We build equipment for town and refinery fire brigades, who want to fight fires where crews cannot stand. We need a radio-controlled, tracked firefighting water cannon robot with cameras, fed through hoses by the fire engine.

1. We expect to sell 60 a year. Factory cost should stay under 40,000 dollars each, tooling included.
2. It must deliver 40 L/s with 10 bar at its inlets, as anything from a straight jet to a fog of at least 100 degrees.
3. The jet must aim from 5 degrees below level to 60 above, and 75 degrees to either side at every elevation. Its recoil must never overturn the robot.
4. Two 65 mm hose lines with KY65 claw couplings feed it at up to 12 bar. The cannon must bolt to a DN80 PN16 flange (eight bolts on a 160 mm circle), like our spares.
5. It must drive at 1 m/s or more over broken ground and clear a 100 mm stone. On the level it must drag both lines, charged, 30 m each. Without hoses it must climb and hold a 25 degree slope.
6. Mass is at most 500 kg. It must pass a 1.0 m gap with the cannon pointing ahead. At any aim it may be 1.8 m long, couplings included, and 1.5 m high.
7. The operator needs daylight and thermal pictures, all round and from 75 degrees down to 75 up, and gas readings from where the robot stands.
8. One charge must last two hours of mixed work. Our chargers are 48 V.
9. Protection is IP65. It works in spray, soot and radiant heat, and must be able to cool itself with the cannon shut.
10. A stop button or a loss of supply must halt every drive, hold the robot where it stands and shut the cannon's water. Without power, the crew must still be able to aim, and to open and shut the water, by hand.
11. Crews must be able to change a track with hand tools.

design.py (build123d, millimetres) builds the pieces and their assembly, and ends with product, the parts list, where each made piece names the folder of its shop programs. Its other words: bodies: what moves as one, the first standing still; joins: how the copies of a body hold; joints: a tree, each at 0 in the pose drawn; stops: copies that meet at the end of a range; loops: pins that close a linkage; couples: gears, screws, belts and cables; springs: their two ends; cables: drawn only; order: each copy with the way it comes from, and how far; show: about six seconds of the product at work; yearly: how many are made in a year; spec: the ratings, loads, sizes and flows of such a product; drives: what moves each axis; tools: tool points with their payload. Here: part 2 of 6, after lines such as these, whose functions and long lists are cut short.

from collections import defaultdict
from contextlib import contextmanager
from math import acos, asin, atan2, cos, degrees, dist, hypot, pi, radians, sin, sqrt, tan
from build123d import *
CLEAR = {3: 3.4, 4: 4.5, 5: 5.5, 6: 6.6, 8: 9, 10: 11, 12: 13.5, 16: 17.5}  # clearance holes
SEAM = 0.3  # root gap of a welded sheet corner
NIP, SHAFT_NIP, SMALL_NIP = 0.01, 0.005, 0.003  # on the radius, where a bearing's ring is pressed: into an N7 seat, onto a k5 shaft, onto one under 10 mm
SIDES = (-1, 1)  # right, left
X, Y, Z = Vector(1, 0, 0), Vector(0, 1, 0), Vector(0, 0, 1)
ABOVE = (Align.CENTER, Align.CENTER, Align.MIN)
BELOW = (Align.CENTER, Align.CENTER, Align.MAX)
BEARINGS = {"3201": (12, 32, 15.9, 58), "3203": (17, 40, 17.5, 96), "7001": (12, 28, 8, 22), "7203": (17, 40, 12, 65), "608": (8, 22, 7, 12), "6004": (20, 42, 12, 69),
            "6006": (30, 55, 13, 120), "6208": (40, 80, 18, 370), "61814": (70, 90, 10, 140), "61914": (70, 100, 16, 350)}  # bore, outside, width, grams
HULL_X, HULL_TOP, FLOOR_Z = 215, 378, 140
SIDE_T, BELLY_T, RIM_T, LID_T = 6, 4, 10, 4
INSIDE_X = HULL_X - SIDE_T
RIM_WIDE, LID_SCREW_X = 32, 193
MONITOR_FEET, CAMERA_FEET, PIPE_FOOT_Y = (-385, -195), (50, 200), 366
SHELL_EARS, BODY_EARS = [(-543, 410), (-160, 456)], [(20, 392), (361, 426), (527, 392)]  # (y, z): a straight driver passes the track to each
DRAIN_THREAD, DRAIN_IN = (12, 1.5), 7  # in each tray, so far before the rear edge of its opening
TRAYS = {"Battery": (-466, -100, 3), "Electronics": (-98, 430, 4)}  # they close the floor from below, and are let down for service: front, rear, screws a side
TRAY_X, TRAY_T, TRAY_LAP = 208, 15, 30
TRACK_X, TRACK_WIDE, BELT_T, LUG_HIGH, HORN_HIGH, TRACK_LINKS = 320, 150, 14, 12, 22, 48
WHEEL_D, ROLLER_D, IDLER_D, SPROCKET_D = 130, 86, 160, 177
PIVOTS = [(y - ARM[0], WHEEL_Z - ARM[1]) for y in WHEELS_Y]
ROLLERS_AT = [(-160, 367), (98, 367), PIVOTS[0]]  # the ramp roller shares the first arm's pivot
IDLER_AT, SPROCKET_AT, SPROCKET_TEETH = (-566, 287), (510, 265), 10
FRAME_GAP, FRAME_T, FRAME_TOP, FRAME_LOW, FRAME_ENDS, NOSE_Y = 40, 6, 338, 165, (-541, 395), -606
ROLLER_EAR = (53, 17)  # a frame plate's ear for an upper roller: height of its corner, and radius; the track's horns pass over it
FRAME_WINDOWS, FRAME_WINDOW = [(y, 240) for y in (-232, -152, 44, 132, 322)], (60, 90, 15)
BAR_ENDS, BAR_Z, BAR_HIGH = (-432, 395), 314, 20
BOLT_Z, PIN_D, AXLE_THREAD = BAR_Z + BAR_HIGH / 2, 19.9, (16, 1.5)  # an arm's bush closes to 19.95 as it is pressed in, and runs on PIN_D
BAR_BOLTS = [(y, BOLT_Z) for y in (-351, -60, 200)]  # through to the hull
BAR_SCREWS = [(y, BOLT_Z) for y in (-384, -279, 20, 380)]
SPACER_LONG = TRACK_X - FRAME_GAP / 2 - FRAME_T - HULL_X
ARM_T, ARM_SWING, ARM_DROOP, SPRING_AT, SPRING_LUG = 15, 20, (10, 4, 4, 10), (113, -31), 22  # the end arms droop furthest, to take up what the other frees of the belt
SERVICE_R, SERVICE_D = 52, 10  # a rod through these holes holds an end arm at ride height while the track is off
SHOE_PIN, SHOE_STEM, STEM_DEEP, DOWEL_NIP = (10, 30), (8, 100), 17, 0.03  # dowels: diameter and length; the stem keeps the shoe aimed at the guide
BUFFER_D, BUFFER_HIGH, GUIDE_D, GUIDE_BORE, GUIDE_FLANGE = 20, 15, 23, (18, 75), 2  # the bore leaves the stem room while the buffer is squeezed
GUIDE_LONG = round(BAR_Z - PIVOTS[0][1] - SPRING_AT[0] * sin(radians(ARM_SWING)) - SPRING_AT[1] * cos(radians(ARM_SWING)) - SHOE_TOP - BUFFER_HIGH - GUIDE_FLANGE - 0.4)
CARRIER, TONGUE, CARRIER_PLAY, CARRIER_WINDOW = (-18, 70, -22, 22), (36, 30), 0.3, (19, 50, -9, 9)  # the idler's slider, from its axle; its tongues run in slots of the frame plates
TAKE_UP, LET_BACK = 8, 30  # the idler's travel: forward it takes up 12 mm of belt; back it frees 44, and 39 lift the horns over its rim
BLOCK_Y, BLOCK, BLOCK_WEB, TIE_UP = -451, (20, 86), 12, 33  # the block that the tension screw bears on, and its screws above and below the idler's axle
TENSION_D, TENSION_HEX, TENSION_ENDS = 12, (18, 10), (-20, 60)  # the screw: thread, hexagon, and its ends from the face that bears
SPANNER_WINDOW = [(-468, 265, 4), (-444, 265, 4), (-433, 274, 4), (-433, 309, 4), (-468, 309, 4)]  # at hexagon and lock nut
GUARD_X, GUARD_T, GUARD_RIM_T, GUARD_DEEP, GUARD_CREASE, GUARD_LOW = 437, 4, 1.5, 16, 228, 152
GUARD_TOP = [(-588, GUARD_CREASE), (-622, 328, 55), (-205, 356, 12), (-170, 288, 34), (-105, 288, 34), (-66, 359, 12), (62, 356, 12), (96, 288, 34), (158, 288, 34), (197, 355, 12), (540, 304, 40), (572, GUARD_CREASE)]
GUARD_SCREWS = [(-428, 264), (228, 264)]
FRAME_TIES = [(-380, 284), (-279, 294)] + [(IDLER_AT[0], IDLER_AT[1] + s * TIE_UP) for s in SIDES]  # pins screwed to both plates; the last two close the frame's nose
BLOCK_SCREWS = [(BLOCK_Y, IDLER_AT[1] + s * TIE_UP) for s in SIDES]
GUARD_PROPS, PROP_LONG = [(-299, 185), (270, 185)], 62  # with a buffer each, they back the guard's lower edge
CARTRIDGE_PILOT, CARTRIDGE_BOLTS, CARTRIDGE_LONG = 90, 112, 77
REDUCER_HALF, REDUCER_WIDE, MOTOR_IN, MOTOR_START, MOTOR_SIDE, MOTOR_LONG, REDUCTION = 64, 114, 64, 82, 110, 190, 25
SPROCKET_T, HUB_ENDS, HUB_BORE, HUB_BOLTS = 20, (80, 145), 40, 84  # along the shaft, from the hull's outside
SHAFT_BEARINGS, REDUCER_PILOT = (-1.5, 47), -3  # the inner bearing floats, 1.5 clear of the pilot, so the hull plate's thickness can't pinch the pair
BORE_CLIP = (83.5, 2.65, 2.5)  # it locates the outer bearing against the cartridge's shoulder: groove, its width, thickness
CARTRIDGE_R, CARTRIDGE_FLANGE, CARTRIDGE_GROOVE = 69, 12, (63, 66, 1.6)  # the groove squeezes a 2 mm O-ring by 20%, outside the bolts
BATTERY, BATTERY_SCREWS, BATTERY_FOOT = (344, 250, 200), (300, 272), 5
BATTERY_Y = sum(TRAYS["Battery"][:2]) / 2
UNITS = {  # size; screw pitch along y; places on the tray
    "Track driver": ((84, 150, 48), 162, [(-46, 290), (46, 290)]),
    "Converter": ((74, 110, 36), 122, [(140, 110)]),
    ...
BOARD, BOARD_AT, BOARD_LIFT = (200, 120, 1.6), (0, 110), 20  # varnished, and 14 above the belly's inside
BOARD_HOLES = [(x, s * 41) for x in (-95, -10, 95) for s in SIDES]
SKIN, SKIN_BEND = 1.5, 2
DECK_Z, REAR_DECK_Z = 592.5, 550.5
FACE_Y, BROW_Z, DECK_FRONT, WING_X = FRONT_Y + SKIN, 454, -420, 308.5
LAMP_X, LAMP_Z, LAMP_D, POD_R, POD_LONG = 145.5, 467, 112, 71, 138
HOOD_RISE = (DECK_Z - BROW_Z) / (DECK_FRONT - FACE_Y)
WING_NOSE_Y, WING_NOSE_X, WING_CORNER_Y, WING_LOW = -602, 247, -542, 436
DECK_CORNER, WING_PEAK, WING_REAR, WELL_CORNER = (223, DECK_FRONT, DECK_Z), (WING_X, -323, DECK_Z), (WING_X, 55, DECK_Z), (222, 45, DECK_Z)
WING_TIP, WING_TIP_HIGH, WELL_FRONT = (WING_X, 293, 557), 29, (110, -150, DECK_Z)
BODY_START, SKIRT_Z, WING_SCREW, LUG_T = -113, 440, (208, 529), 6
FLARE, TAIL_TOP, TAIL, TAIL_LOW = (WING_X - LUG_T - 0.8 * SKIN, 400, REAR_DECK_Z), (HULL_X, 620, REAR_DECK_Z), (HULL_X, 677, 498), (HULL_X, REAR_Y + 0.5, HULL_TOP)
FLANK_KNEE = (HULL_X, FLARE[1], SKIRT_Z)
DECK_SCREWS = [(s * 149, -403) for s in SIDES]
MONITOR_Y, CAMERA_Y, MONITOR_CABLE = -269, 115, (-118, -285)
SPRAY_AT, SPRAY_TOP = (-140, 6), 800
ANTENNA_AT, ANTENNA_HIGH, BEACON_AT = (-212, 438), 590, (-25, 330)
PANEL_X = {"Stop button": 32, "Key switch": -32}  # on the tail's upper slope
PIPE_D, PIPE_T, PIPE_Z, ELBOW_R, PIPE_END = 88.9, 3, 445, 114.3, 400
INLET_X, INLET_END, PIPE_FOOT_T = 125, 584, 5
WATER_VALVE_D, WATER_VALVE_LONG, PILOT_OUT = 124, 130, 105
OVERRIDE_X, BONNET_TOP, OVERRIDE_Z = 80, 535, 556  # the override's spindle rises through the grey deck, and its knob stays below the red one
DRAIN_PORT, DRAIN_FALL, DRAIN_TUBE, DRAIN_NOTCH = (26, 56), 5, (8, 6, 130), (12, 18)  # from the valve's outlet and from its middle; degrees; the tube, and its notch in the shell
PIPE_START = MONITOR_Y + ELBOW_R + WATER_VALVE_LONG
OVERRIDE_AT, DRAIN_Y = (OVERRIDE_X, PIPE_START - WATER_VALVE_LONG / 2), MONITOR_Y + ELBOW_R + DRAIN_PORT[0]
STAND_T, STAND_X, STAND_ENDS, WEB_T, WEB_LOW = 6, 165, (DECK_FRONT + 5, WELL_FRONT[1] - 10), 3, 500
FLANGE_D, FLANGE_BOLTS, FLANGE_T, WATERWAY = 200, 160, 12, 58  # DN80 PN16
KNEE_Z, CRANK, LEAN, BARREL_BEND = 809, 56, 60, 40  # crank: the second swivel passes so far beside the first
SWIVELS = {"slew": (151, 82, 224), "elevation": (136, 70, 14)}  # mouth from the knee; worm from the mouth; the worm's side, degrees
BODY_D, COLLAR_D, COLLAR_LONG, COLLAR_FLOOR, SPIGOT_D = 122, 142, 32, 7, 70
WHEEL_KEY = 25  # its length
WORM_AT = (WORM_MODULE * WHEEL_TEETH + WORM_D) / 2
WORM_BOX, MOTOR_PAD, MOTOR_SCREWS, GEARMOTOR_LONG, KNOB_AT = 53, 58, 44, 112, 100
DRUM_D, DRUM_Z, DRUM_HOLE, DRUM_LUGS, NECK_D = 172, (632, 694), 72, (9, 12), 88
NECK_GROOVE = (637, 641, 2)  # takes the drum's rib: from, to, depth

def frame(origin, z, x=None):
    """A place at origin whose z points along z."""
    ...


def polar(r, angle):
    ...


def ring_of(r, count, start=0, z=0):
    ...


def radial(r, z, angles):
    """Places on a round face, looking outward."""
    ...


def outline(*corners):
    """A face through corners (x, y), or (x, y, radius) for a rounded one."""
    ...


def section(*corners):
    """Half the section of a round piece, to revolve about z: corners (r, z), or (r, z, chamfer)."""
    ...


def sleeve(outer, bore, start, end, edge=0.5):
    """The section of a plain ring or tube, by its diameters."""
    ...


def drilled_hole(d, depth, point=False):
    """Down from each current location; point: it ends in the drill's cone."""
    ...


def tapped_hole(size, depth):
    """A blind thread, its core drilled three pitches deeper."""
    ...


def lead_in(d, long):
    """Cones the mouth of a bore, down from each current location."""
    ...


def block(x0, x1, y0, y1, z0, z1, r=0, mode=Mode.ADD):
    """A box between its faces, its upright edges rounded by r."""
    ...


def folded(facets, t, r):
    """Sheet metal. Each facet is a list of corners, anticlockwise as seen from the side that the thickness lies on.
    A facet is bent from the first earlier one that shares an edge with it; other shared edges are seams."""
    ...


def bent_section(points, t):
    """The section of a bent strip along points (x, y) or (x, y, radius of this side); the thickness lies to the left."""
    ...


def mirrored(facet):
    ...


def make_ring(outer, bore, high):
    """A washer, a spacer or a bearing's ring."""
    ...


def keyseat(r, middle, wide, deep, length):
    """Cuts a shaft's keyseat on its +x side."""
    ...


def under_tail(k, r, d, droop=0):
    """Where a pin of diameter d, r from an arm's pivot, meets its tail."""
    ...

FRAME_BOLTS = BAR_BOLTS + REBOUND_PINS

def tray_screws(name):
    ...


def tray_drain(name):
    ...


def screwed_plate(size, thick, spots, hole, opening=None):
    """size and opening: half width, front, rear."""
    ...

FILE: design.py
def make_guide_bush():
    """Its flange takes the buffer; the stem slides in its short lip, and can lean 6 degrees there."""
    lip, spigot = SHOE_STEM[0] / 2 + 0.2, GUIDE_BORE[0] / 2 + 0.02
    with BuildPart() as bush:
        revolve(section((lip, -GUIDE_FLANGE, 0.5), (GUIDE_D / 2, -GUIDE_FLANGE, 1), (GUIDE_D / 2, 0), (spigot, 0), (spigot, 8, 0.6), (lip + 2, 8), (lip, 1)), Axis.Z)
    return bush.part


def make_frame_plate():
    front, rear = FRAME_ENDS
    first, (axle, level) = PIVOTS[0], IDLER_AT
    nose = [(axle - 14, FRAME_TOP, 10), (NOSE_Y, level + 25, 5), (NOSE_Y, level - 25, 5), (front, level - 87, 20)]
    low = [corner for y, z in PIVOTS[1:] for corner in ((y - 40, FRAME_LOW, 10), (y, FRAME_LOW - 40, 22), (y + 40, FRAME_LOW, 10))]
    ear, crown = ROLLER_EAR
    high = [corner for y, z in ROLLERS_AT[1::-1] for corner in ((y + ear, FRAME_TOP, 10), (y, FRAME_TOP + ear, crown), (y - ear, FRAME_TOP, 10))]
    with BuildPart() as plate:
        with BuildSketch():
            add(outline(*nose, (front, first[1] - 17, 17), (first[0] + 29, first[1] - 17, 10), (first[0] + 55, FRAME_LOW, 10),
                        *low, (rear, FRAME_LOW, 15), (rear, FRAME_TOP, 4), *high))
            with Locations(FRAME_BOLTS + BAR_SCREWS + FRAME_TIES + BLOCK_SCREWS + PIVOTS[1:]):
                Circle(CLEAR[10] / 2, mode=Mode.SUBTRACT)
            with Locations(ROLLERS_AT):
                Circle(AXLE_THREAD[0] / 2 + 0.15, mode=Mode.SUBTRACT)
            with Locations(GUARD_SCREWS + GUARD_PROPS + [under_tail(k, SERVICE_R, SERVICE_D) for k in (0, -1)]):
                Circle(5.15, mode=Mode.SUBTRACT)
            with Locations((axle + (LET_BACK - TAKE_UP) / 2, level)):  # its ends stop the carrier
                Rectangle(TONGUE[0] + LET_BACK + TAKE_UP, TONGUE[1] + 2 * CARRIER_PLAY, mode=Mode.SUBTRACT)
            add(outline(*SPANNER_WINDOW), mode=Mode.SUBTRACT)
            with Locations(FRAME_WINDOWS):
                RectangleRounded(*FRAME_WINDOW, mode=Mode.SUBTRACT)  # they let mud out
        extrude(amount=FRAME_T)
    return plate.part


GUIDES_Y = [y + SPRING_AT[0] for y, _ in PIVOTS]


def shoe_turn(swing):
    """How far a shoe has turned on its arm when the arm has swung so far: its stem still points at the guide's mouth."""
    pin = Vector(*SPRING_AT).rotate(Axis.Z, swing)
    return round(degrees(atan2(pin.X - SPRING_AT[0], BAR_Z - GUIDE_LONG - PIVOTS[0][1] - pin.Y)) - swing, 2)


def make_frame_bar():
    with BuildPart() as bar:
        block(-FRAME_GAP / 2, FRAME_GAP / 2, *BAR_ENDS, 0, BAR_HIGH)
        with Locations([(0, y) for y in GUIDES_Y]):
            Hole(5)
        with Locations([frame((FRAME_GAP / 2, y, BAR_HIGH / 2), X) for y, _ in BAR_BOLTS + BAR_SCREWS]):
            drilled_hole(10, FRAME_GAP)
    return bar.part


def make_idler_carrier():
    rear = CARRIER[1]
    with BuildPart() as carrier:
        block(*CARRIER, CARRIER_PLAY - FRAME_GAP / 2, FRAME_GAP / 2 - CARRIER_PLAY)
        Box(*TONGUE, FRAME_GAP + 2 * FRAME_T)
        Hole(11)
        block(*CARRIER_WINDOW, -FRAME_GAP, FRAME_GAP, 5, Mode.SUBTRACT)  # room for the screw's tip
        with Locations(frame((rear, 0, 0), X)):
            drilled_hole(TENSION_D, rear - CARRIER_WINDOW[1] + 2)
    return carrier.part


def make_tension_block():
    long, high = BLOCK
    with BuildPart() as piece:
        Box(long, high, FRAME_GAP)
        block(-long, long / 2 - BLOCK_WEB, CARRIER[2], CARRIER[3], -FRAME_GAP, FRAME_GAP, mode=Mode.SUBTRACT)  # room for the hexagon and its spanner
        with GridLocations(0, 2 * TIE_UP, 1, 2):
            Hole(5)
        with Locations(frame((long / 2, 0, 0), X)):
            drilled_hole(TENSION_D + 0.1, long)
    return piece.part


TENSION_RELIEF = TENSION_HEX[1] + 3


def tension_section(collar):
    r, (tail, tip), high = TENSION_D / 2, TENSION_ENDS, TENSION_HEX[1]
    return section((0, tail), (r, tail, 1), (r, 0), (collar, 0, 0.5), (collar, high, 0.5), (r - 1.3, high), (r - 1.3, TENSION_RELIEF), (r, TENSION_RELIEF), (r, tip, 1), (0, tip))


def make_tension_screw():
    """It pushes the carrier forward from the block; its tail takes the lock nut."""
    across = TENSION_HEX[0]
    with BuildPart() as screw:
        revolve(tension_section(across / 2 + 1.5), Axis.Z)
        with BuildSketch():
            Circle(across)
            RegularPolygon(across / 2, 6, major_radius=False, mode=Mode.SUBTRACT)
        extrude(amount=TENSION_HEX[1], mode=Mode.SUBTRACT)
    return screw.part


def make_frame_spacer():
    with BuildPart() as spacer:
        revolve(sleeve(36, CLEAR[10], 0, SPACER_LONG), Axis.Z)
    return spacer.part


POST_LONG = GUARD_X - GUARD_T - TRACK_X - FRAME_GAP / 2 - FRAME_T


def guard_post(long):
    with BuildPart() as post:
        revolve(section((0, 1 - FRAME_T), (5, 1 - FRAME_T, 0.6), (5, 0), (11, 0, 0.5), (11, long, 0.5), (0, long)), Axis.Z)
        with Locations((0, 0, long)):
            tapped_hole(6, 14)
    return post.part


def make_guard_post():
    return guard_post(POST_LONG)


def make_guard_prop():
    return guard_post(PROP_LONG)


def guard_face():
    """The left guard, upright above its crease and leaning in below it."""
    x, (front, _), (rear, _) = GUARD_X - GUARD_T, GUARD_TOP[0], GUARD_TOP[-1]
    foot = Vector(x - GUARD_DEEP, 0, GUARD_LOW) - Vector(x, 0, GUARD_CREASE)
    lean = Plane((x, 0, GUARD_CREASE), Y, foot.cross(Y))
    with BuildPart() as guard:
        extrude(Plane.XZ * bent_section([(x, 400), (x, GUARD_CREASE, GUARD_T), (x - GUARD_DEEP, GUARD_LOW)], GUARD_T), 700, both=True)
        upper = Solid.extrude(Plane.YZ.offset(x - 5) * outline((front, GUARD_CREASE - 1), *GUARD_TOP, (rear, GUARD_CREASE - 1)), X * 10)
        lower = Solid.extrude(lean.offset(-5) * outline((front, 1), (front, -1), (front + 28, -foot.length, 35), (rear - 70, -foot.length, 60), (rear, -1), (rear, 1)), lean.z_dir * 10)
        add(upper.fuse(lower), mode=Mode.INTERSECT)
        with Locations([frame((GUARD_X, y, z), X) for y, z in GUARD_SCREWS]):
            drilled_hole(CLEAR[6], GUARD_T)
    return guard.part


def make_left_guard():
    return guard_face()


def make_right_guard():
    return mirror(guard_face(), Plane.YZ)


def make_guard_rim():
    with BuildPart() as rim:
        extrude(bent_section(GUARD_TOP[::-1], GUARD_RIM_T), GUARD_DEEP)
    return rim.part


# ---------------------------------------------------------------- track drives: z runs outward along the shaft, from the hull's outside


def cartridge_section():
    seat, floor = BEARINGS["6208"][1] / 2 + NIP, SHAFT_BEARINGS[1] + BEARINGS["6208"][2]  # 80 H7: both outer rings slide in
    groove, clip, wide = BORE_CLIP[0] / 2, SHAFT_BEARINGS[1], BORE_CLIP[1]
    return section((seat, -SIDE_T + 0.5, 0.5), (CARTRIDGE_PILOT / 2, -SIDE_T + 0.5, 0.5), (CARTRIDGE_PILOT / 2, 0), (CARTRIDGE_R, 0, 0.5), (CARTRIDGE_R, CARTRIDGE_FLANGE, 1),
                   (46.5, CARTRIDGE_FLANGE), (46.5, CARTRIDGE_LONG, 2), (31, CARTRIDGE_LONG, 0.8), (31, floor + 2), (36, floor + 2), (36, floor), (seat, floor),
                   (seat, clip), (groove, clip), (groove, clip - wide), (seat, clip - wide))


def make_drive_cartridge():
    inner, outer, deep = CARTRIDGE_GROOVE
    with BuildPart() as cartridge:
        revolve(cartridge_section(), Axis.Z)
        revolve(section((inner, 0), (outer, 0), (outer, deep), (inner, deep)), Axis.Z, mode=Mode.SUBTRACT)
        with PolarLocations(CARTRIDGE_BOLTS / 2, 6, 30):
            Hole(CLEAR[10] / 2)
    return cartridge.part


KEYS = {"Drive key": (17.5, -45, 10, 63), "Hub key": (HUB_BORE / 2, 112, 12, 56)}  # shaft radius, middle, width and length; all 8 high
SLEEVE_Z = SHAFT_BEARINGS[1] + BEARINGS["6208"][2]


def make_drive_shaft():
    inner, outer = SHAFT_BEARINGS
    wide, end = BEARINGS["6208"][2], HUB_ENDS[1] - 1
    with BuildPart() as shaft:
        revolve(section((0, -80), (17.48, -80, 1), (17.48, inner - 5), (20 + SHAFT_NIP, inner - 5, 1), (20 + SHAFT_NIP, inner + wide), (24, inner + wide, 0.5), (24, outer, 0.5), (20 + SHAFT_NIP, outer), (20 + SHAFT_NIP, SLEEVE_Z),
                        (HUB_BORE / 2 - 0.02, SLEEVE_Z), (HUB_BORE / 2 - 0.02, end, 1), (0, end)), Axis.Z)
        for r, middle, key, long in KEYS.values():
            keyseat(r, middle, key, 5, long)
        with Locations((0, 0, end)):
            tapped_hole(12, 24)
    return shaft.part


def make_seal_sleeve():
    """The seal runs on it, and the end bolt clamps the hub through it and the bearing's inner ring against the shaft's collar: 25 kN on 410 mm2."""
    with BuildPart() as ring:
        revolve(sleeve(50, HUB_BORE, SLEEVE_Z, HUB_ENDS[0]), Axis.Z)
    return ring.part


SPROCKET_Z = TRACK_X - HULL_X - SPROCKET_T / 2


def make_sprocket_hub():
    start, end = HUB_ENDS
    with BuildPart() as hub:
        revolve(section((HUB_BORE / 2, start, 0.3), (52, start, 1), (52, SPROCKET_Z, 0.5), (30, SPROCKET_Z), (30, end, 1), (HUB_BORE / 2, end, 0.5)), Axis.Z)
        block(0, HUB_BORE / 2 + 3.3, -6, 6, start, end, mode=Mode.SUBTRACT)
        with PolarLocations(HUB_BOLTS / 2, 5, 36):
            Hole(5)
    return hub.part


def make_sprocket():
    root = SPROCKET_D / 2
    with BuildPart() as sprocket:
        with BuildSketch():
            Circle(root)
            with PolarLocations(0, SPROCKET_TEETH):
                add(outline((root - 3, -14), (root + 13, -6, 4), (root + 13, 6, 4), (root - 3, 14)))
            Circle(30.2, mode=Mode.SUBTRACT)
            with PolarLocations(67, 5):
                Circle(11, mode=Mode.SUBTRACT)
        extrude(amount=SPROCKET_T)
        with PolarLocations(HUB_BOLTS / 2, 5, 36):
            Hole(CLEAR[10] / 2)
    return sprocket.part


def make_hub_washer():
    return make_ring(54, CLEAR[12], 6)


REDUCER_FACE = -SIDE_T - MOTOR_IN  # the motor's axis crosses the shaft here, and runs along the reducer's x


def make_reducer_case():
    """Symmetric about its x-z plane, so that one reducer serves either side."""
    with BuildPart() as case:
        block(-REDUCER_HALF, REDUCER_HALF, -REDUCER_HALF, REDUCER_HALF, -SIDE_T - REDUCER_WIDE, -SIDE_T, 22)
        with Locations(frame((REDUCER_HALF - 4, 0, REDUCER_FACE), X, Y)):
            block(-MOTOR_SIDE / 2, MOTOR_SIDE / 2, -MOTOR_SIDE / 2, MOTOR_SIDE / 2, 0, MOTOR_START - REDUCER_HALF + 4, 8)
        revolve(sleeve(79.9, 72, -SIDE_T - 1, REDUCER_PILOT, 0.3), Axis.Z)  # pilot
        revolve(section((0, 0), (26.2, 0), (26.2, -30), (44, -30), (44, -50), (26.2, -50), (26.2, -104), (0, -104)), Axis.Z, mode=Mode.SUBTRACT)
        with Locations(frame((MOTOR_START, 0, REDUCER_FACE), X, Y)):
            drilled_hole(80, 4)
            add(Solid.revolve(section((0, 0), (19.2, 0), (19.2, -12), (25.2, -12), (25.2, -22), (19.2, -22), (19.2, -54), (0, -54)), 360, Axis.Z), mode=Mode.SUBTRACT)
            with GridLocations(92, 92, 2, 2):
                drilled_hole(8, 16)
        with Locations(ring_of(CARTRIDGE_BOLTS / 2, 6, 30, -SIDE_T)):
            drilled_hole(10, 20)
    return case.part


def make_reducer_output():
    with BuildPart() as hub:
        revolve(section((17.5, -9), (26, -9), (26, -30.2), (43.8, -30.2), (43.8, -49.8), (26, -49.8), (26, -103.8), (17.5, -103.8)), Axis.Z)
        block(0, 20.8, -5, 5, -104, 0, mode=Mode.SUBTRACT)
    return hub.part


def make_reducer_input():
    """Along the motor's axis, from its flange."""
    with BuildPart() as pinion:
        revolve(section((0, 53.8), (19, 53.8), (19, 21.8), (25, 21.8), (25, 12.2), (19, 12.2), (19, 5), (9.5, 5), (9.5, 41), (0, 41)), Axis.Z)
        block(0, 12.3, -3, 3, 0, 41, mode=Mode.SUBTRACT)
    return pinion.part


def make_track_motor_stator():
    half = MOTOR_SIDE / 2
    with BuildPart() as stator:
        block(-half, half, -half, half, -12, 0, 8)
        with BuildSketch(Plane.XY.offset(-12)) as body:
            Rectangle(MOTOR_SIDE - 4, MOTOR_SIDE - 4)
            chamfer(body.vertices(), 26)
        extrude(amount=12 - MOTOR_LONG)
        Cylinder(39.95, 3, align=ABOVE)
        block(-20, 20, half - 2, half + 16, -MOTOR_LONG + 10, -MOTOR_LONG + 60, 3)  # sockets for phases and encoder
        revolve(section((0, 3), (9.7, 3), (9.7, -25), (29.5, -25), (29.5, 35 - MOTOR_LONG), (9.7, 35 - MOTOR_LONG), (9.7, -MOTOR_LONG), (0, -MOTOR_LONG)), Axis.Z, mode=Mode.SUBTRACT)
        with GridLocations(92, 92, 2, 2):
            drilled_hole(CLEAR[8], 12)
        with Locations([frame(p.position, -Z) for p in ring_of(45, 3, 90, -MOTOR_LONG)]):
            drilled_hole(5, 12)
    return stator.part


def make_track_motor_rotor():
    with BuildPart() as rotor:
        revolve(section((0, 40), (9.5, 40, 0.5), (9.5, -25.2), (29, -25.2), (29, 35.2 - MOTOR_LONG), (9.5, 35.2 - MOTOR_LONG), (9.5, -MOTOR_LONG - 24, 0.5), (0, -MOTOR_LONG - 24)), Axis.Z)
        block(0, 12, -3, 3, 10, 36)  # keys, as delivered
        block(0, 12, -3, 3, -MOTOR_LONG - 22, -MOTOR_LONG - 4)
    return rotor.part


BRAKE_LONG = 43


def make_brake_magnet():
    with BuildPart() as magnet:
        revolve(section((38, 0), (51.5, 0), (51.5, BRAKE_LONG, 1), (16, BRAKE_LONG), (16, 26), (18.2, 26), (18.2, 12.2), (38, 12.2)), Axis.Z)
        with PolarLocations(45, 3, 90):
            Hole(CLEAR[5] / 2)
    return magnet.part


def make_brake_disc():
    with BuildPart() as disc:
        revolve(section((9.5, 0.2), (37, 0.2), (37, 12), (18, 12), (18, 24), (9.5, 24)), Axis.Z)
        block(0, 12.3, -3, 3, 0, 24, mode=Mode.SUBTRACT)
    return disc.part


# ---------------------------------------------------------------- electrics


def make_battery():
    wide, long, high = BATTERY
    pitch = BATTERY_SCREWS[1]
    with BuildPart() as battery:
        block(-wide / 2, wide / 2, -long / 2, long / 2, 0, high, 8)
        block(-wide / 2, wide / 2, -pitch / 2 - 12, pitch / 2 + 12, 0, BATTERY_FOOT, 4)  # feet
        with Locations([frame((x, long / 2, 120), Y) for x in (-50, -120)]):
            Cylinder(11, 16, align=ABOVE)  # power sockets
        with GridLocations(*BATTERY_SCREWS, 2, 2):
            Hole(CLEAR[6] / 2)
    return battery.part


def unit_screws(name):
    _, pitch, spots = UNITS[name]
    return [(x, y + s * pitch / 2) for x, y in spots for s in SIDES]


def boxed_unit(name, fins=0):
    (wide, long, high), pitch, _ = UNITS[name]
    with BuildPart() as unit:
        block(-wide / 2, wide / 2, -long / 2, long / 2, 0, high, 3)
        block(-12, 12, -pitch / 2 - 6, pitch / 2 + 6, 0, 3, 3)
        with GridLocations(0, pitch, 1, 2):
            Hole(CLEAR[5] / 2)
        for k in range(fins):
            block(-wide / 2, wide / 2, 10 * k - 5 * fins, 10 * k - 5 * fins + 6, high - 8, high, mode=Mode.SUBTRACT)
    return unit.part


def make_track_driver():
    return boxed_unit("Track driver", 9)


def make_converter():
    return boxed_unit("Converter", 6)


def make_radio():
    return boxed_unit("Radio")


def make_contactor():
    return boxed_unit("Contactor")


def make_fuse_holder():
    return boxed_unit("Fuse holder")


def make_branch_fuses():
    return boxed_unit("Branch fuses")


def make_inclinometer():
    return boxed_unit("Inclinometer")


BOARD_POSTS = [(BOARD_AT[0] + x, BOARD_AT[1] + y) for x, y in BOARD_HOLES]
BATTERY_POSTS = [(a * BATTERY_SCREWS[0] / 2, BATTERY_Y + b * BATTERY_SCREWS[1] / 2) for a in SIDES for b in SIDES]


def floor_tray(name, threads):
    """Its threads are blind, but for the drain's, so that it keeps the hull tight; threads: size, depth, places."""
    with BuildPart() as tray:
        add(screwed_plate((TRAY_X, *TRAYS[name][:2]), TRAY_T, tray_screws(name), CLEAR[8]))
        with Locations(tray_drain(name)):
            Hole(DRAIN_THREAD[0] / 2)
        for size, depth, spots in threads:
            with Locations([(*at, TRAY_T) for at in spots]):
                tapped_hole(size, depth)
    return tray.part


def make_battery_tray():
    return floor_tray("Battery", [(6, 9, BATTERY_POSTS)])


def make_electronics_tray():
    """Also the heat sink of the drivers and the converter: its underside is in the open air."""
    return floor_tray("Electronics", [(5, 8.5, [at for name in UNITS for at in unit_screws(name)]), (3, 9.5, BOARD_POSTS)])


def make_controller_board():
    with BuildPart() as board:
        block(-BOARD[0] / 2, BOARD[0] / 2, -BOARD[1] / 2, BOARD[1] / 2, 0, BOARD[2], 3)
        with Locations(BOARD_HOLES):
            Hole(1.6)
    return board.part


# ---------------------------------------------------------------- shell and rear body


def hood(x, y):
    return x, y, BROW_Z + HOOD_RISE * (y - FACE_Y)


WING_KNEE = hood(289, WING_NOSE_Y + (WING_CORNER_Y - WING_NOSE_Y) * (289 - WING_NOSE_X) / (WING_X - WING_NOSE_X))
CORNER_FACET = Plane(DECK_CORNER, z_dir=(Vector(WING_KNEE) - Vector(DECK_CORNER)).cross(Vector(WING_PEAK) - Vector(DECK_CORNER)))
WING_CORNER = tuple(CORNER_FACET.intersect(Axis((WING_X, WING_CORNER_Y, 0), Z)))
LAMPS = [frame((s * LAMP_X, FACE_Y, LAMP_Z), -Y, X) for s in SIDES]


def both_sides(*corners):
    return [*corners, *mirrored(corners)]

def make_shell_top():
    deck = both_sides(DECK_CORNER, WING_PEAK, WING_REAR, WELL_CORNER, WELL_FRONT)
    nose = both_sides(hood(HULL_X, FACE_Y + SKIN * HOOD_RISE / hypot(1, HOOD_RISE)), hood(HULL_X, WING_NOSE_Y), hood(WING_NOSE_X, WING_NOSE_Y), WING_KNEE, DECK_CORNER)
    corner, tail = [DECK_CORNER, WING_KNEE, WING_CORNER, WING_PEAK], [WELL_CORNER, WING_REAR, WING_TIP, (WING_X - 4, *WING_TIP[1:])]
    tail[-1] = tuple(Vector(WING_TIP) + (Vector(WELL_CORNER) - Vector(WING_REAR)).normalized() * 4)
    slope = Plane(hood(0, FACE_Y), X, (0, -HOOD_RISE, 1))
    reach = lambda z: (z - BROW_Z) * hypot(1, 1 / HOOD_RISE)
    with BuildPart() as top:
        add(folded([deck, nose, corner, mirrored(corner), tail, mirrored(tail)], SKIN, SKIN_BEND))
        with BuildSketch(slope):  # openings for the lamp pods
            with Locations([(s * LAMP_X, reach(LAMP_Z) + 0.05) for s in SIDES]):
                Ellipse(POD_R + 0.05, reach(BROW_Z + POD_R) + 0.05)
                Rectangle(2 * POD_R + 0.1, 60, align=(Align.CENTER, Align.MAX))
        extrude(amount=2 * SKIN, both=True, mode=Mode.SUBTRACT)
        with Locations((0, MONITOR_Y, DECK_Z + SKIN)):
            drilled_hole(FLANGE_D + 4, SKIN)
        # Open to the rear, so that the shell is lifted and drawn off forward with the monitor in place
        block(-FLANGE_D / 2 - 2, FLANGE_D / 2 + 2, MONITOR_Y, WELL_FRONT[1] + 1, DECK_Z, DECK_Z + SKIN, mode=Mode.SUBTRACT)
        block(MONITOR_CABLE[0] - 16, 0, MONITOR_CABLE[1] - 16, MONITOR_CABLE[1] + 16, DECK_Z, DECK_Z + SKIN, 15, Mode.SUBTRACT)
        with Locations([(*at, DECK_Z + SKIN) for at in DECK_SCREWS]):
            drilled_hole(CLEAR[6], SKIN)
    return top.part


def make_left_wing():
    low = lambda corner, z=WING_LOW: (*corner[:2], z)
    nose, root, foot = hood(WING_NOSE_X, WING_NOSE_Y), hood(HULL_X + SKIN, WING_NOSE_Y), low(WING_CORNER)
    side = [WING_CORNER, foot, low(WING_TIP, WING_TIP[2] - WING_TIP_HIGH), WING_TIP, WING_REAR, WING_PEAK]
    with BuildPart() as wing:
        add(folded([side, [WING_CORNER, WING_KNEE, nose, low(nose), foot], [nose, root, low(root), low(nose)]], SKIN, SKIN_BEND))
        with Locations(frame((WING_X + SKIN, *WING_SCREW), X)):
            drilled_hole(CLEAR[6], SKIN)
    return wing.part


def make_right_wing():
    return mirror(make_left_wing(), Plane.YZ)


def make_wing_lug():
    """Hangs from the flank's upper edge, and takes the screw in the wing's tip"""
    with BuildPart() as lug:
        block(-15, 15, -9, REAR_DECK_Z - WING_SCREW[1], 0, LUG_T, 3)
        Hole(3)
    return lug.part


def make_shell_face():
    """Flat: x is the robot's x, y its z."""
    with BuildPart() as face:
        with BuildSketch():
            add(outline((-HULL_X - SKIN, HULL_TOP), (HULL_X + SKIN, HULL_TOP), (HULL_X + SKIN, BROW_Z + 1.5), (-HULL_X - SKIN, BROW_Z + 1.5)))
            with Locations([(s * LAMP_X, LAMP_Z) for s in SIDES]):
                Circle(POD_R)
                Rectangle(2 * POD_R, 30, align=(Align.CENTER, Align.MAX))
                Circle(LAMP_D / 2, mode=Mode.SUBTRACT)
        extrude(amount=SKIN)
    return face.part


def make_lamp_pod():
    # Rolled and welded into the hood, where a pressing would have a wide blend
    with BuildPart() as pod:
        with BuildSketch():
            Circle(POD_R)
            Circle(POD_R - SKIN, mode=Mode.SUBTRACT)
            Rectangle(3 * POD_R, POD_R, align=(Align.CENTER, Align.MAX), mode=Mode.SUBTRACT)
            with GridLocations(2 * POD_R - SKIN, 0, 2, 1):
                Rectangle(SKIN, LAMP_Z - BROW_Z, align=(Align.CENTER, Align.MAX))
        extrude(amount=-POD_LONG)
    return pod.part


def make_lamp_ring():
    with BuildPart() as ring:
        add(make_ring(2 * POD_R - 4, LAMP_D, 6))
        with PolarLocations(62.5, 3, 90):
            Hole(2)
    return ring.part


def make_shell_cheek():
    """Flat: x is the robot's y, y its z."""
    pod_end = FACE_Y + POD_LONG + SEAM
    with BuildPart() as cheek:
        with BuildSketch():
            add(outline((FACE_Y, HULL_TOP), (BODY_START - 0.5, HULL_TOP), (BODY_START - 0.5, DECK_Z), (DECK_FRONT + 1, DECK_Z), (pod_end, hood(0, pod_end)[2] - 0.5), (pod_end, BROW_Z), (FACE_Y, BROW_Z)))
            with Locations(SHELL_EARS):
                Circle(CLEAR[6] / 2, mode=Mode.SUBTRACT)
            with Locations((DRAIN_Y, HULL_TOP)):  # for the drain's tube, and for what runs off the lid
                SlotOverall(2 * DRAIN_NOTCH[1], DRAIN_NOTCH[0], rotation=90, mode=Mode.SUBTRACT)
        extrude(amount=SKIN)
    return cheek.part


def make_left_well():
    """The step from the red deck down to the grey one."""
    floor, tip = REAR_DECK_Z + SKIN + 0.5, Vector(WING_TIP) + (Vector(WELL_CORNER) - Vector(WING_REAR)).normalized() * 4
    tops = [tuple(tip), WELL_CORNER, WELL_FRONT]
    with BuildPart() as well:
        add(folded([[a, b, (*b[:2], floor), (*a[:2], floor)][::-1] for a, b in zip(tops, tops[1:])], SKIN, SKIN_BEND))
    return well.part


def make_right_well():
    return mirror(make_left_well(), Plane.YZ)


def make_headlight_body():
    with BuildPart() as body:
        revolve(section((0, -62), (30, -62), (52, -30), (52, -11), (67, -11), (67, -6), (55.5, -6), (55.5, 3, 1), (51, 3), (51, -1), (48.5, -1), (48.5, -5), (0, -5)), Axis.Z)
        with PolarLocations(62.5, 3, 90):
            Hole(CLEAR[4] / 2)
        with Locations((0, 0, -5)):
            with Locations([Pos(), *ring_of(32, 6)]):  # one reflector for each LED
                Sphere(15, mode=Mode.SUBTRACT)
    return body.part


def make_headlight_lens():
    with BuildPart() as lens:
        with BuildSketch(Plane.XZ):
            with BuildLine():
                ThreePointArc((0, 11), (26, 9), (51, 3))
                Polyline((51, 3), (51, -1), (0, -1), (0, 11))
            make_face()
        revolve(axis=Axis.Z)
    return lens.part


def on_tail(x):
    a, b = Vector(x, *TAIL_TOP[1:]), Vector(x, *TAIL[1:])
    out = X.cross(b - a).normalized()
    return frame((a + b) / 2 + out * SKIN, out, X)


PEDESTAL_SCREWS = [(a * 52, CAMERA_Y + b * 28) for a in SIDES for b in SIDES]
MAST_CABLE = (0, CAMERA_Y - 35)
BEACON_SCREWS = [(BEACON_AT[0], BEACON_AT[1] + s * 56) for s in SIDES]


def make_rear_deck():
    top = both_sides((HULL_X - 5, WELL_FRONT[1] - 8, REAR_DECK_Z), (HULL_X - 5, BODY_START, REAR_DECK_Z), (FLARE[0], BODY_START, REAR_DECK_Z), FLARE, TAIL_TOP)
    upper, lower = both_sides(TAIL_TOP, TAIL), both_sides(TAIL, TAIL_LOW)
    fall = Vector(TAIL) - Vector(TAIL_LOW)
    with BuildPart() as deck:
        add(folded([top, upper, lower], SKIN, SKIN_BEND))
        for d, spots in ((CLEAR[8], PEDESTAL_SCREWS), (40, [MAST_CABLE]), (24, [SPRAY_AT]), (22, [OVERRIDE_AT]), (12.5, [ANTENNA_AT]), (14, [BEACON_AT]), (CLEAR[6], BEACON_SCREWS)):
            with Locations([(*at, REAR_DECK_Z + SKIN) for at in spots]):
                drilled_hole(d, SKIN)
        with Locations([on_tail(x) for x in PANEL_X.values()]):
            drilled_hole(22.3, SKIN)
        with BuildSketch(Plane(Vector(0, *TAIL_LOW[1:]) + fall * (PIPE_Z - HULL_TOP) / fall.Z, X, fall.cross(X))):
            with GridLocations(2 * INLET_X, 0, 2, 1):
                SlotOverall(104, 82, rotation=90)
        extrude(amount=2 * SKIN, both=True, mode=Mode.SUBTRACT)
    return deck.part


def make_left_flank():
    knee, start = FLANK_KNEE, (HULL_X, BODY_START, SKIRT_Z)
    skirt = [(HULL_X, BODY_START, HULL_TOP), TAIL_LOW, TAIL, TAIL_TOP, knee, start]
    with BuildPart() as flank:
        add(folded([skirt, [start, knee, FLARE, (FLARE[0], BODY_START, REAR_DECK_Z)]], SKIN, SKIN_BEND))
        with Locations([frame((HULL_X + SKIN, *at), X) for at in BODY_EARS]):
            drilled_hole(CLEAR[6], SKIN)
    return flank.part


def make_right_flank():
    return mirror(make_left_flank(), Plane.YZ)


def gusset_plane(s):
    knee, top, flare = (Vector(s * x, y, z) for x, y, z in (FLANK_KNEE, TAIL_TOP, FLARE))
    return Plane(knee, top - knee, (top - knee).cross(flare - knee))


def make_flank_gusset():
    """Closes the flare toward the tail; its lower edge stands on the flank's."""
    plane = gusset_plane(1)
    top, flare = (plane.to_local_coords(Vector(corner)) for corner in (TAIL_TOP, FLARE))
    share = SKIN * tan(acos(plane.z_dir.X)) / flare.Y
    with BuildPart() as gusset:
        extrude(outline(*[tuple(corner + (flare - corner) * share)[:2] for corner in (Vector(), top, flare)]), SKIN)
    return gusset.part


def make_antenna():
    with BuildPart() as antenna:
        revolve(section((0, -12), (6, -12), (6, 0), (9, 0), (9, 12), (7, 14), (6, 32), (2.5, 38), (1.5, 68), (3.8, 70), (3.8, 96), (1.5, 98), (1.2, ANTENNA_HIGH - 8), (2.5, ANTENNA_HIGH - 6), (2.5, ANTENNA_HIGH), (0, ANTENNA_HIGH)), Axis.Z)
    return antenna.part


def make_beacon_body():
    with BuildPart() as body:
        revolve(section((0, 0), (44, 0), (44, 62), (52, 66), (52, 82, 2), (32, 82), (32, 70), (0, 70)), Axis.Z)
        block(-14, 14, -66, 66, 0, 8, 8)
        with Locations(frame((-40, 0, 37), -X)):  # sounder
            Cylinder(35, 42, align=ABOVE)
            with Locations((0, 0, 42)), PolarLocations(0, 6):
                add(Solid.extrude(outline((8, -1.5), (26, -11, 2), (30, 0), (26, 11, 2), (8, 1.5)), Z * -5), mode=Mode.SUBTRACT)
        with GridLocations(0, 112, 1, 2):
            Hole(3)
    return body.part


def make_beacon_dome():
    with BuildPart() as dome:
        with BuildSketch(Plane.XZ):
            add(outline((0, -10), (32, -10), (32, 0), (38, 0), (38, 3), (42, 3), (42, 6), (38, 6), (36, 88, 30), (0, 88)))
        revolve(axis=Axis.Z)
    return dome.part


def make_beacon_guard():
    with BuildPart() as guard:
        with BuildSketch(Plane.XZ):
            add(bent_section([(49, 0), (49, 100, 42), (-49, 100, 42), (-49, 0)], 3))
        hoop = extrude(amount=1.5, both=True)
        with PolarLocations(0, 3):
            add(hoop)
        revolve(sleeve(101, 76.4, 0, 3), Axis.Z)
        for r, z in ((47.5, 20), (47.5, 40), (47.3, 60), (41, 80)):
            revolve(sleeve(2 * r + 4.2, 2 * r - 4.2, z - 1.5, z + 1.5, 0.8), Axis.Z)
    return guard.part


def panel_switch(head):
    with BuildPart() as switch:
        revolve(section((0, -40), (9, -40), (9, -16), (11, -16), (11, 0), (15, 0), (15, 8), *head), Axis.Z)
    return switch.part


def make_stop_button():
    return panel_switch([(9, 8), (9, 16), (20, 18), (20, 25), (12, 30), (0, 31)])


def make_key_switch():
    return panel_switch([(12, 10), (12, 18, 1), (0, 18)])


# ---------------------------------------------------------------- water way

RISER_Z = PIPE_Z + ELBOW_R


def stand(top, front, rear, feet):
    """A bridge over the pipe, screwed through the lid into the hull's rim."""
    foot, low = INSIDE_X - 2, HULL_TOP
    with BuildPart() as bridge:
        line = [(-foot, low), (-STAND_X, low, 2 * STAND_T + 1), (-STAND_X, top - STAND_T, STAND_T + 1), (STAND_X, top - STAND_T, STAND_T + 1), (STAND_X, low, 2 * STAND_T + 1), (foot, low)]
        extrude(Plane.XZ.offset(-rear) * bent_section(line, STAND_T), rear - front, dir=-Y)
        with Locations([(s * LID_SCREW_X, y, low + STAND_T) for s in SIDES for y in feet]):
            drilled_hole(CLEAR[8], STAND_T)
    return bridge.part


def make_monitor_stand():
    with BuildPart() as bridge:
        add(stand(DECK_Z, *STAND_ENDS, MONITOR_FEET))
        with Locations((0, MONITOR_Y, DECK_Z)):
            drilled_hole(101, STAND_T)
            with PolarLocations(FLANGE_BOLTS / 2, 8, 22.5):
                drilled_hole(18, STAND_T)
        for d, spots in ((6, DECK_SCREWS), (20, [MONITOR_CABLE])):
            with Locations([(*at, DECK_Z) for at in spots]):
                drilled_hole(d, STAND_T)
    return bridge.part


def make_stand_web():
    """Keeps the monitor's stand from swaying under the recoil. Flat: x is the robot's x, y its z."""
    with BuildPart() as web:
        extrude(outline((-STAND_X, WEB_LOW), (STAND_X, WEB_LOW), (STAND_X, DECK_Z - STAND_T, STAND_T + 3), (-STAND_X, DECK_Z - STAND_T, STAND_T + 3)), WEB_T)
    return web.part


def make_camera_stand():
    with BuildPart() as bridge:
        add(stand(REAR_DECK_Z, CAMERA_FEET[0] - 20, CAMERA_FEET[1] + 20, CAMERA_FEET))
        for d, spots in ((CLEAR[8], PEDESTAL_SCREWS), (40, [MAST_CABLE])):
            with Locations([(*at, REAR_DECK_Z) for at in spots]):
                drilled_hole(d, STAND_T)
    return bridge.part


def make_riser_flange():
    """From the elbow's end; its spigot passes the stand and seals in the monitor's flange."""
    deck, face, bore = DECK_Z - RISER_Z, DECK_Z - STAND_T - RISER_Z, PIPE_D / 2 - PIPE_T
    with BuildPart() as flange:
        revolve(section((bore, 0), (PIPE_D / 2, 0), (50, face - 20), (FLANGE_D / 2, face - 20, 1), (FLANGE_D / 2, face, 1), (50, face), (50, deck, 0.5), (39.95, deck),
                        (39.95, deck + 1.5), (38, deck + 1.5), (38, deck + 4.9), (39.95, deck + 4.9), (39.95, deck + 6.5, 0.5), (WATERWAY / 2, deck + 6.5), (WATERWAY / 2, deck)), Axis.Z)
        with PolarLocations(FLANGE_BOLTS / 2, 8, 22.5):
            Hole(8)
    return flange.part


def make_pipe_elbow():
    with BuildPart() as elbow:
        with BuildSketch(Plane.XY):
            Circle(PIPE_D / 2)
            Circle(PIPE_D / 2 - PIPE_T, mode=Mode.SUBTRACT)
        revolve(axis=Axis((0, ELBOW_R, 0), X), revolution_arc=90)
    return elbow.part


G14 = (13.157, 1.337)  # G1/4: diameter and pitch
DRAIN = frame((0, PIPE_D / 2 - PIPE_T - 3, DRAIN_PORT[0]), (*polar(1, DRAIN_FALL), 0)) * Pos(0, 0, DRAIN_PORT[1])  # in the valve, whose y points down: it leaves the very bottom of the outlet


def make_water_valve():
    """From its outlet; it is drawn open, without its sleeve and core"""
    r, long, bore = WATER_VALVE_D / 2, WATER_VALVE_LONG, PIPE_D / 2 - PIPE_T
    with BuildPart() as valve:
        block(r - 8, PILOT_OUT, -20, 20, long / 2 - 30, long / 2 + 30, 4)  # pilot and transmitter
        revolve(section((bore, 0), (PIPE_D / 2, 0), (PIPE_D / 2, 15), (r, 15, 4), (r, long - 15, 4), (PIPE_D / 2, long - 15), (PIPE_D / 2, long), (bore, long)), Axis.Z)
        with Locations(frame((OVERRIDE_X, PIPE_Z - BONNET_TOP, long / 2), -Y)):
            Cylinder(10, BONNET_TOP - PIPE_Z, align=BELOW)
            drilled_hole(10.06, 60)
            with Locations((0, 0, -60)):
                drilled_hole(14.1, 5)
        with Locations(DRAIN):
            Cylinder(10, 24, align=BELOW)
            drilled_hole(G14[0], 12)
            drilled_hole(6, DRAIN_PORT[1])
    return valve.part


def make_override_spindle():
    """From the knob's seat."""
    foot = BONNET_TOP - OVERRIDE_Z - 60
    with BuildPart() as spindle:
        revolve(section((0, foot - 4.95), (7, foot - 4.95), (7, foot - 0.05), (5, foot - 0.05), (5, 26, 0.5), (0, 26)), Axis.Z)
        block(4, 6, -5, 5, 6, 26, mode=Mode.SUBTRACT)  # flat for the knob's set screw
    return spindle.part


def make_drip_valve():
    """Drawn shut, as under pressure. When the main valve shuts, its ball lifts, and the 2 L in elbow, riser and monitor run out."""
    with BuildPart() as valve:
        with BuildSketch():
            RegularPolygon(8.5, 6, major_radius=False)
        extrude(amount=28)
        revolve(section((3, -10), (G14[0] / 2, -10, 0.6), (G14[0] / 2, 0), (7, 0), (7, 45, 1), (0, 45), (0, 0), (3, 0)), Axis.Z)
        with Locations((0, 0, 45)):
            drilled_hole(DRAIN_TUBE[0] - 0.04, 15)
    return valve.part


def make_main_pipe():
    with BuildPart() as pipe:
        add(make_ring(PIPE_D, PIPE_D - 2 * PIPE_T, PIPE_END - PIPE_START))
        with Locations(frame((-PIPE_D / 2, 0, SPRAY_AT[1] - PIPE_START), -X)):
            drilled_hole(21, 10)
    return pipe.part


def make_inlet_breeching():
    long = INLET_END - PIPE_END
    with BuildPart() as breeching:
        for mode, main, branch in ((Mode.ADD, PIPE_D / 2, 41), (Mode.SUBTRACT, PIPE_D / 2 - PIPE_T, 36)):
            Cylinder(main, 36, align=ABOVE, mode=mode)
            with Locations((0, 0, 36)):
                add(Solid.make_sphere(main, angle1=0), mode=mode)
            for s in SIDES:
                knee = Vector(s * INLET_X, 0, long - 45)
                add(Solid.make_cylinder(branch - 1, (knee - Z * 38).length, Plane(Z * 38, z_dir=knee - Z * 38)), mode=mode)
                add(Solid.make_sphere(branch + 1, Plane(knee)), mode=mode)
                add(Solid.make_cylinder(branch if mode == Mode.ADD else 37.6, 45, Plane(knee)), mode=mode)
    return breeching.part


def make_hose_coupling():
    # KY65 claw coupling on a G2 1/2 tail
    with BuildPart() as coupling:
        revolve(section((31, -20), (37.6, -20), (37.6, 0), (39, 0), (39, 108), (52, 116), (52, 150, 2), (42, 150), (42, 142), (31, 142)), Axis.Z)
        with PolarLocations(0, 2):
            block(40, 58, -14, 14, 134, 168, 3)  # claws
    return coupling.part


def make_pipe_foot():
    web = PIPE_FOOT_Y + 20
    with BuildPart() as foot:
        extrude(Plane.YZ * bent_section([(PIPE_FOOT_Y - 16, HULL_TOP), (web + PIPE_FOOT_T, HULL_TOP, 2 * PIPE_FOOT_T + 1), (web + PIPE_FOOT_T, PIPE_Z)], PIPE_FOOT_T), INSIDE_X - 2, both=True)
        with Locations(frame((0, web + PIPE_FOOT_T, PIPE_Z), Y)):
            drilled_hole(PIPE_D + 0.4, PIPE_FOOT_T)
        with Locations([(s * LID_SCREW_X, PIPE_FOOT_Y, HULL_TOP + PIPE_FOOT_T) for s in SIDES]):
            drilled_hole(CLEAR[8], PIPE_FOOT_T)
    return foot.part


G12 = (20.955, 1.814)  # G1/2: diameter and pitch
VALVE_PORT = 26
STUB_LONG, RISER_LONG = -SPRAY_AT[0] - VALVE_PORT + 12 - 40, SPRAY_TOP - 44 - PIPE_Z - VALVE_PORT + 12


def make_spray_stub():
    with BuildPart() as stub:
        revolve(section((7, 0), (10.4, 0), (10.4, STUB_LONG - 18), (9, STUB_LONG - 18), (9, STUB_LONG - 14), (G12[0] / 2, STUB_LONG - 14), (G12[0] / 2, STUB_LONG, 1), (7, STUB_LONG)), Axis.Z)
    return stub.part


def make_spray_valve():
    with BuildPart() as valve:
        block(-17, VALVE_PORT, -16, 16, -17, VALVE_PORT, 4)
        with Locations(frame((0, -16, 0), -Y)):
            Cylinder(16, 44, align=ABOVE)  # coil
        with Locations(Pos(0, 0, VALVE_PORT), frame((VALVE_PORT, 0, 0), X)):
            drilled_hole(G12[0], 13)
            drilled_hole(14, VALVE_PORT + 7)
    return valve.part


def make_spray_riser():
    with BuildPart() as riser:
        revolve(section((7.65, 0), (G12[0] / 2, 0, 1), (G12[0] / 2, 16), (10.65, 16), (10.65, RISER_LONG - 16), (G12[0] / 2, RISER_LONG - 16), (G12[0] / 2, RISER_LONG, 1), (7.65, RISER_LONG)), Axis.Z)
    return riser.part


def make_spray_tip():
    with BuildPart() as tip:
        revolve(section((G12[0] / 2, 0), (13, 0, 1), (13, 22), (10, 26), (10, 36), (6, 40), (6, 46), (11, 50), (11, 56, 1), (1.5, 56), (1.5, 30), (7, 26), (7, 13), (G12[0] / 2, 13)), Axis.Z)
    return tip.part


# ---------------------------------------------------------------- monitor

OBLIQUE, DOWNHILL = Vector(0, -sin(radians(LEAN)), cos(radians(LEAN))), Vector(0, -cos(radians(LEAN)), -sin(radians(LEAN)))
MOUTHS = {  # in the body, whose origin is the knee: z runs into the swivel, the worm lies at +x along y, its motor at +y
    "slew": Pos(0, 0, -SWIVELS["slew"][0]) * Rot(0, 0, SWIVELS["slew"][2]),
    "elevation": frame(X * CRANK + OBLIQUE * SWIVELS["elevation"][0], -OBLIQUE, X) * Rot(0, 0, -SWIVELS["elevation"][2]),
}
COLLAR_SCREW_Z, COLLAR_SCREWS = 24, (45, 135, 225, 315)
ELBOW, PASSAGE = (Z * -19, X * CRANK), (Z * 4, X * CRANK - OBLIQUE * 9)  # the two ends of the crank, outside and in the water
GAUGE = Pos(PASSAGE[0]) * Rot(-25, -20, 0) * Pos(0, 0, 54)


def worm_frame(name):
    """z runs along the worm toward its motor; x points at the wheel."""
    return frame((WORM_AT, 0, SWIVELS[name][1]), Y, -X)


def spigot_end(worm):
    """Both spigots, from the shoulder under the main bearing to the bore."""
    r, land, clip, end = SPIGOT_D / 2 - 0.01, SPIGOT_D / 2 - 0.05, worm + 24, worm + 42  # the bearings slide on
    return [(39, 0), (r, 0), (r, clip), (33.5, clip), (33.5, clip + 2.65), (r, clip + 2.65), (r, clip + 5), (land, clip + 5), (land, end - 9), (33, end - 9), (33, end - 5.6), (land, end - 5.6), (land, end, 1), (WATERWAY / 2, end, 1)]


def swivel_steps(worm):
    # Diameter and depth: the seat of bearing 61914, the wheel's room, the seat of 61814, the circlip's room and the sealing bore
    return [(100, 16), (98, worm + 13), (90, worm + 24.5), (88, worm + 29), (SPIGOT_D, worm + 43)]


def swivel_lead_ins(worm):
    # Diameter, depth and length, for both bearings and for the O-ring
    steps = [(0, 0), *swivel_steps(worm)]
    return [(steps[k + 1][0], steps[k][1], long) for k, long in ((0, 1), (2, 1), (4, 2))]


WORM_STEPS = [(40 - 2 * NIP, WORM_BOX + 36), (28 - 2 * NIP, WORM_BOX + 45), (23, WORM_BOX + 47), (13, 2 * WORM_BOX)]  # from the motor's pad; the third clears the turning inner ring
WORM_SHIM, BEAD_Z, WEEP_D, WEEP_DEEP = 1, 117, 3, 22
WEEPS = [MOUTHS[name] * radial(BODY_D / 2 + 2, SWIVELS[name][1] + 26.75, [angle])[0] for name, angle in (("slew", 226), ("elevation", 104))]  # what passes a seal runs out before the bearings
NIPPLES = [MOUTHS[name] * worm_frame(name) * radial(28, -20, [135])[0] for name in SWIVELS] + [MOUTHS["elevation"] * radial(BODY_D / 2, 45, [205])[0]]


def cranked(ends, r):
    add(Solid.make_cylinder(r - 1, (ends[1] - ends[0]).length, Plane(ends[0], z_dir=ends[1] - ends[0])))
    for end in ends:
        add(Solid.make_sphere(r, Plane(end, z_dir=ends[1] - ends[0])))


def body_waterway():
    with BuildPart() as water:
        cranked(PASSAGE, WATERWAY / 2 + 0.5)
        for name, (mouth, _, _) in SWIVELS.items():
            with Locations(MOUTHS[name]):
                Cylinder(WATERWAY / 2 - 1, mouth + 2, align=ABOVE)
    return water.part


def body_skin():
    """The casting's outside: two swivel housings, the elbow between them, and a worm box on each."""
    r = BODY_D / 2
    with BuildPart() as skin:
        cranked(ELBOW, r + 1)
        for name, (mouth, _, _) in SWIVELS.items():
            with Locations(MOUTHS[name] * Pos(0, 0, 0.2)):
                Cylinder(r, mouth - 22 * (name == "slew") - 3.2, align=ABOVE)
        fillet(skin.edges(Select.NEW), 6)
        with Locations(GAUGE):
            Cylinder(12, 24, align=BELOW)
        fillet(skin.edges(Select.NEW), 4)
        for name in SWIVELS:
            with Locations(MOUTHS[name] * worm_frame(name)):
                block(-25, 40, -25, 25, -WORM_BOX, WORM_BOX - 13, 18)
            fillet(skin.edges(Select.NEW), 4)
            with Locations(MOUTHS[name] * worm_frame(name)):
                block(-MOTOR_PAD / 2, MOTOR_PAD / 2 + 8, -MOTOR_PAD / 2, MOTOR_PAD / 2, WORM_BOX - 15, WORM_BOX, 7)  # a pad thick enough for blind threads
        with Locations(MOUTHS["slew"] * Pos(0, 0, BEAD_Z)):
            Torus(r - 1, 4)  # bead above the slew's worm box
    return skin.part


def make_monitor_body():
    with BuildPart() as body:
        add(body_skin())
        add(body_waterway(), mode=Mode.SUBTRACT)
        for name, (_, worm, _) in SWIVELS.items():
            with Locations(MOUTHS[name]):
                for d, depth in swivel_steps(worm):
                    Cylinder(d / 2, depth, align=ABOVE, mode=Mode.SUBTRACT)
                for d, depth, long in swivel_lead_ins(worm):
                    with Locations(frame((0, 0, depth), -Z)):
                        lead_in(d, long)
                with Locations(radial(BODY_D / 2, COLLAR_SCREW_Z, COLLAR_SCREWS)):
                    drilled_hole(6, 14)
                with Locations(worm_frame(name) * Pos(0, 0, WORM_BOX)):
                    for d, depth in WORM_STEPS:
                        drilled_hole(d, depth)
                    lead_in(WORM_STEPS[0][0], 1)
                    with GridLocations(MOTOR_SCREWS, MOTOR_SCREWS, 2, 2):
                        tapped_hole(5, 10)
        with Locations(GAUGE):
            drilled_hole(10, 10)  # M10 x 1
            drilled_hole(9, 13, point=True)
            drilled_hole(4, 30)
        with Locations(WEEPS):
            drilled_hole(WEEP_D, WEEP_DEEP)
        with Locations(NIPPLES):
            drilled_hole(6, 13)
    return body.part


BASE_Z = KNEE_Z - SWIVELS["slew"][0] - DECK_Z  # the slew mouth above the stand


def make_base_flange():
    with BuildPart() as flange:
        revolve(section((40, 0, 1), (FLANGE_D / 2, 0, 0.5), (FLANGE_D / 2, FLANGE_T, 1), (NECK_D / 2 + 0.1, FLANGE_T), (NECK_D / 2 + 0.1, 7), (40, 7)), Axis.Z)
        with PolarLocations(FLANGE_BOLTS / 2, 8, 22.5):
            Hole(9)
    return flange.part


def make_slew_spigot():
    worm, foot, r = SWIVELS["slew"][1], 7 - BASE_Z, NECK_D / 2
    (low, high), root = (z - DECK_Z - BASE_Z for z in NECK_GROOVE[:2]), r - NECK_GROOVE[2]
    with BuildPart() as spigot:
        revolve(section((WATERWAY / 2, foot, 1), (r, foot, 0.5), (r, low), (root, low), (root, high), (r, high), (r, -8, 0.5), (39, -8), *spigot_end(worm)), Axis.Z)
        keyseat(SPIGOT_D / 2, worm, 5, 3, WHEEL_KEY)
    return spigot.part
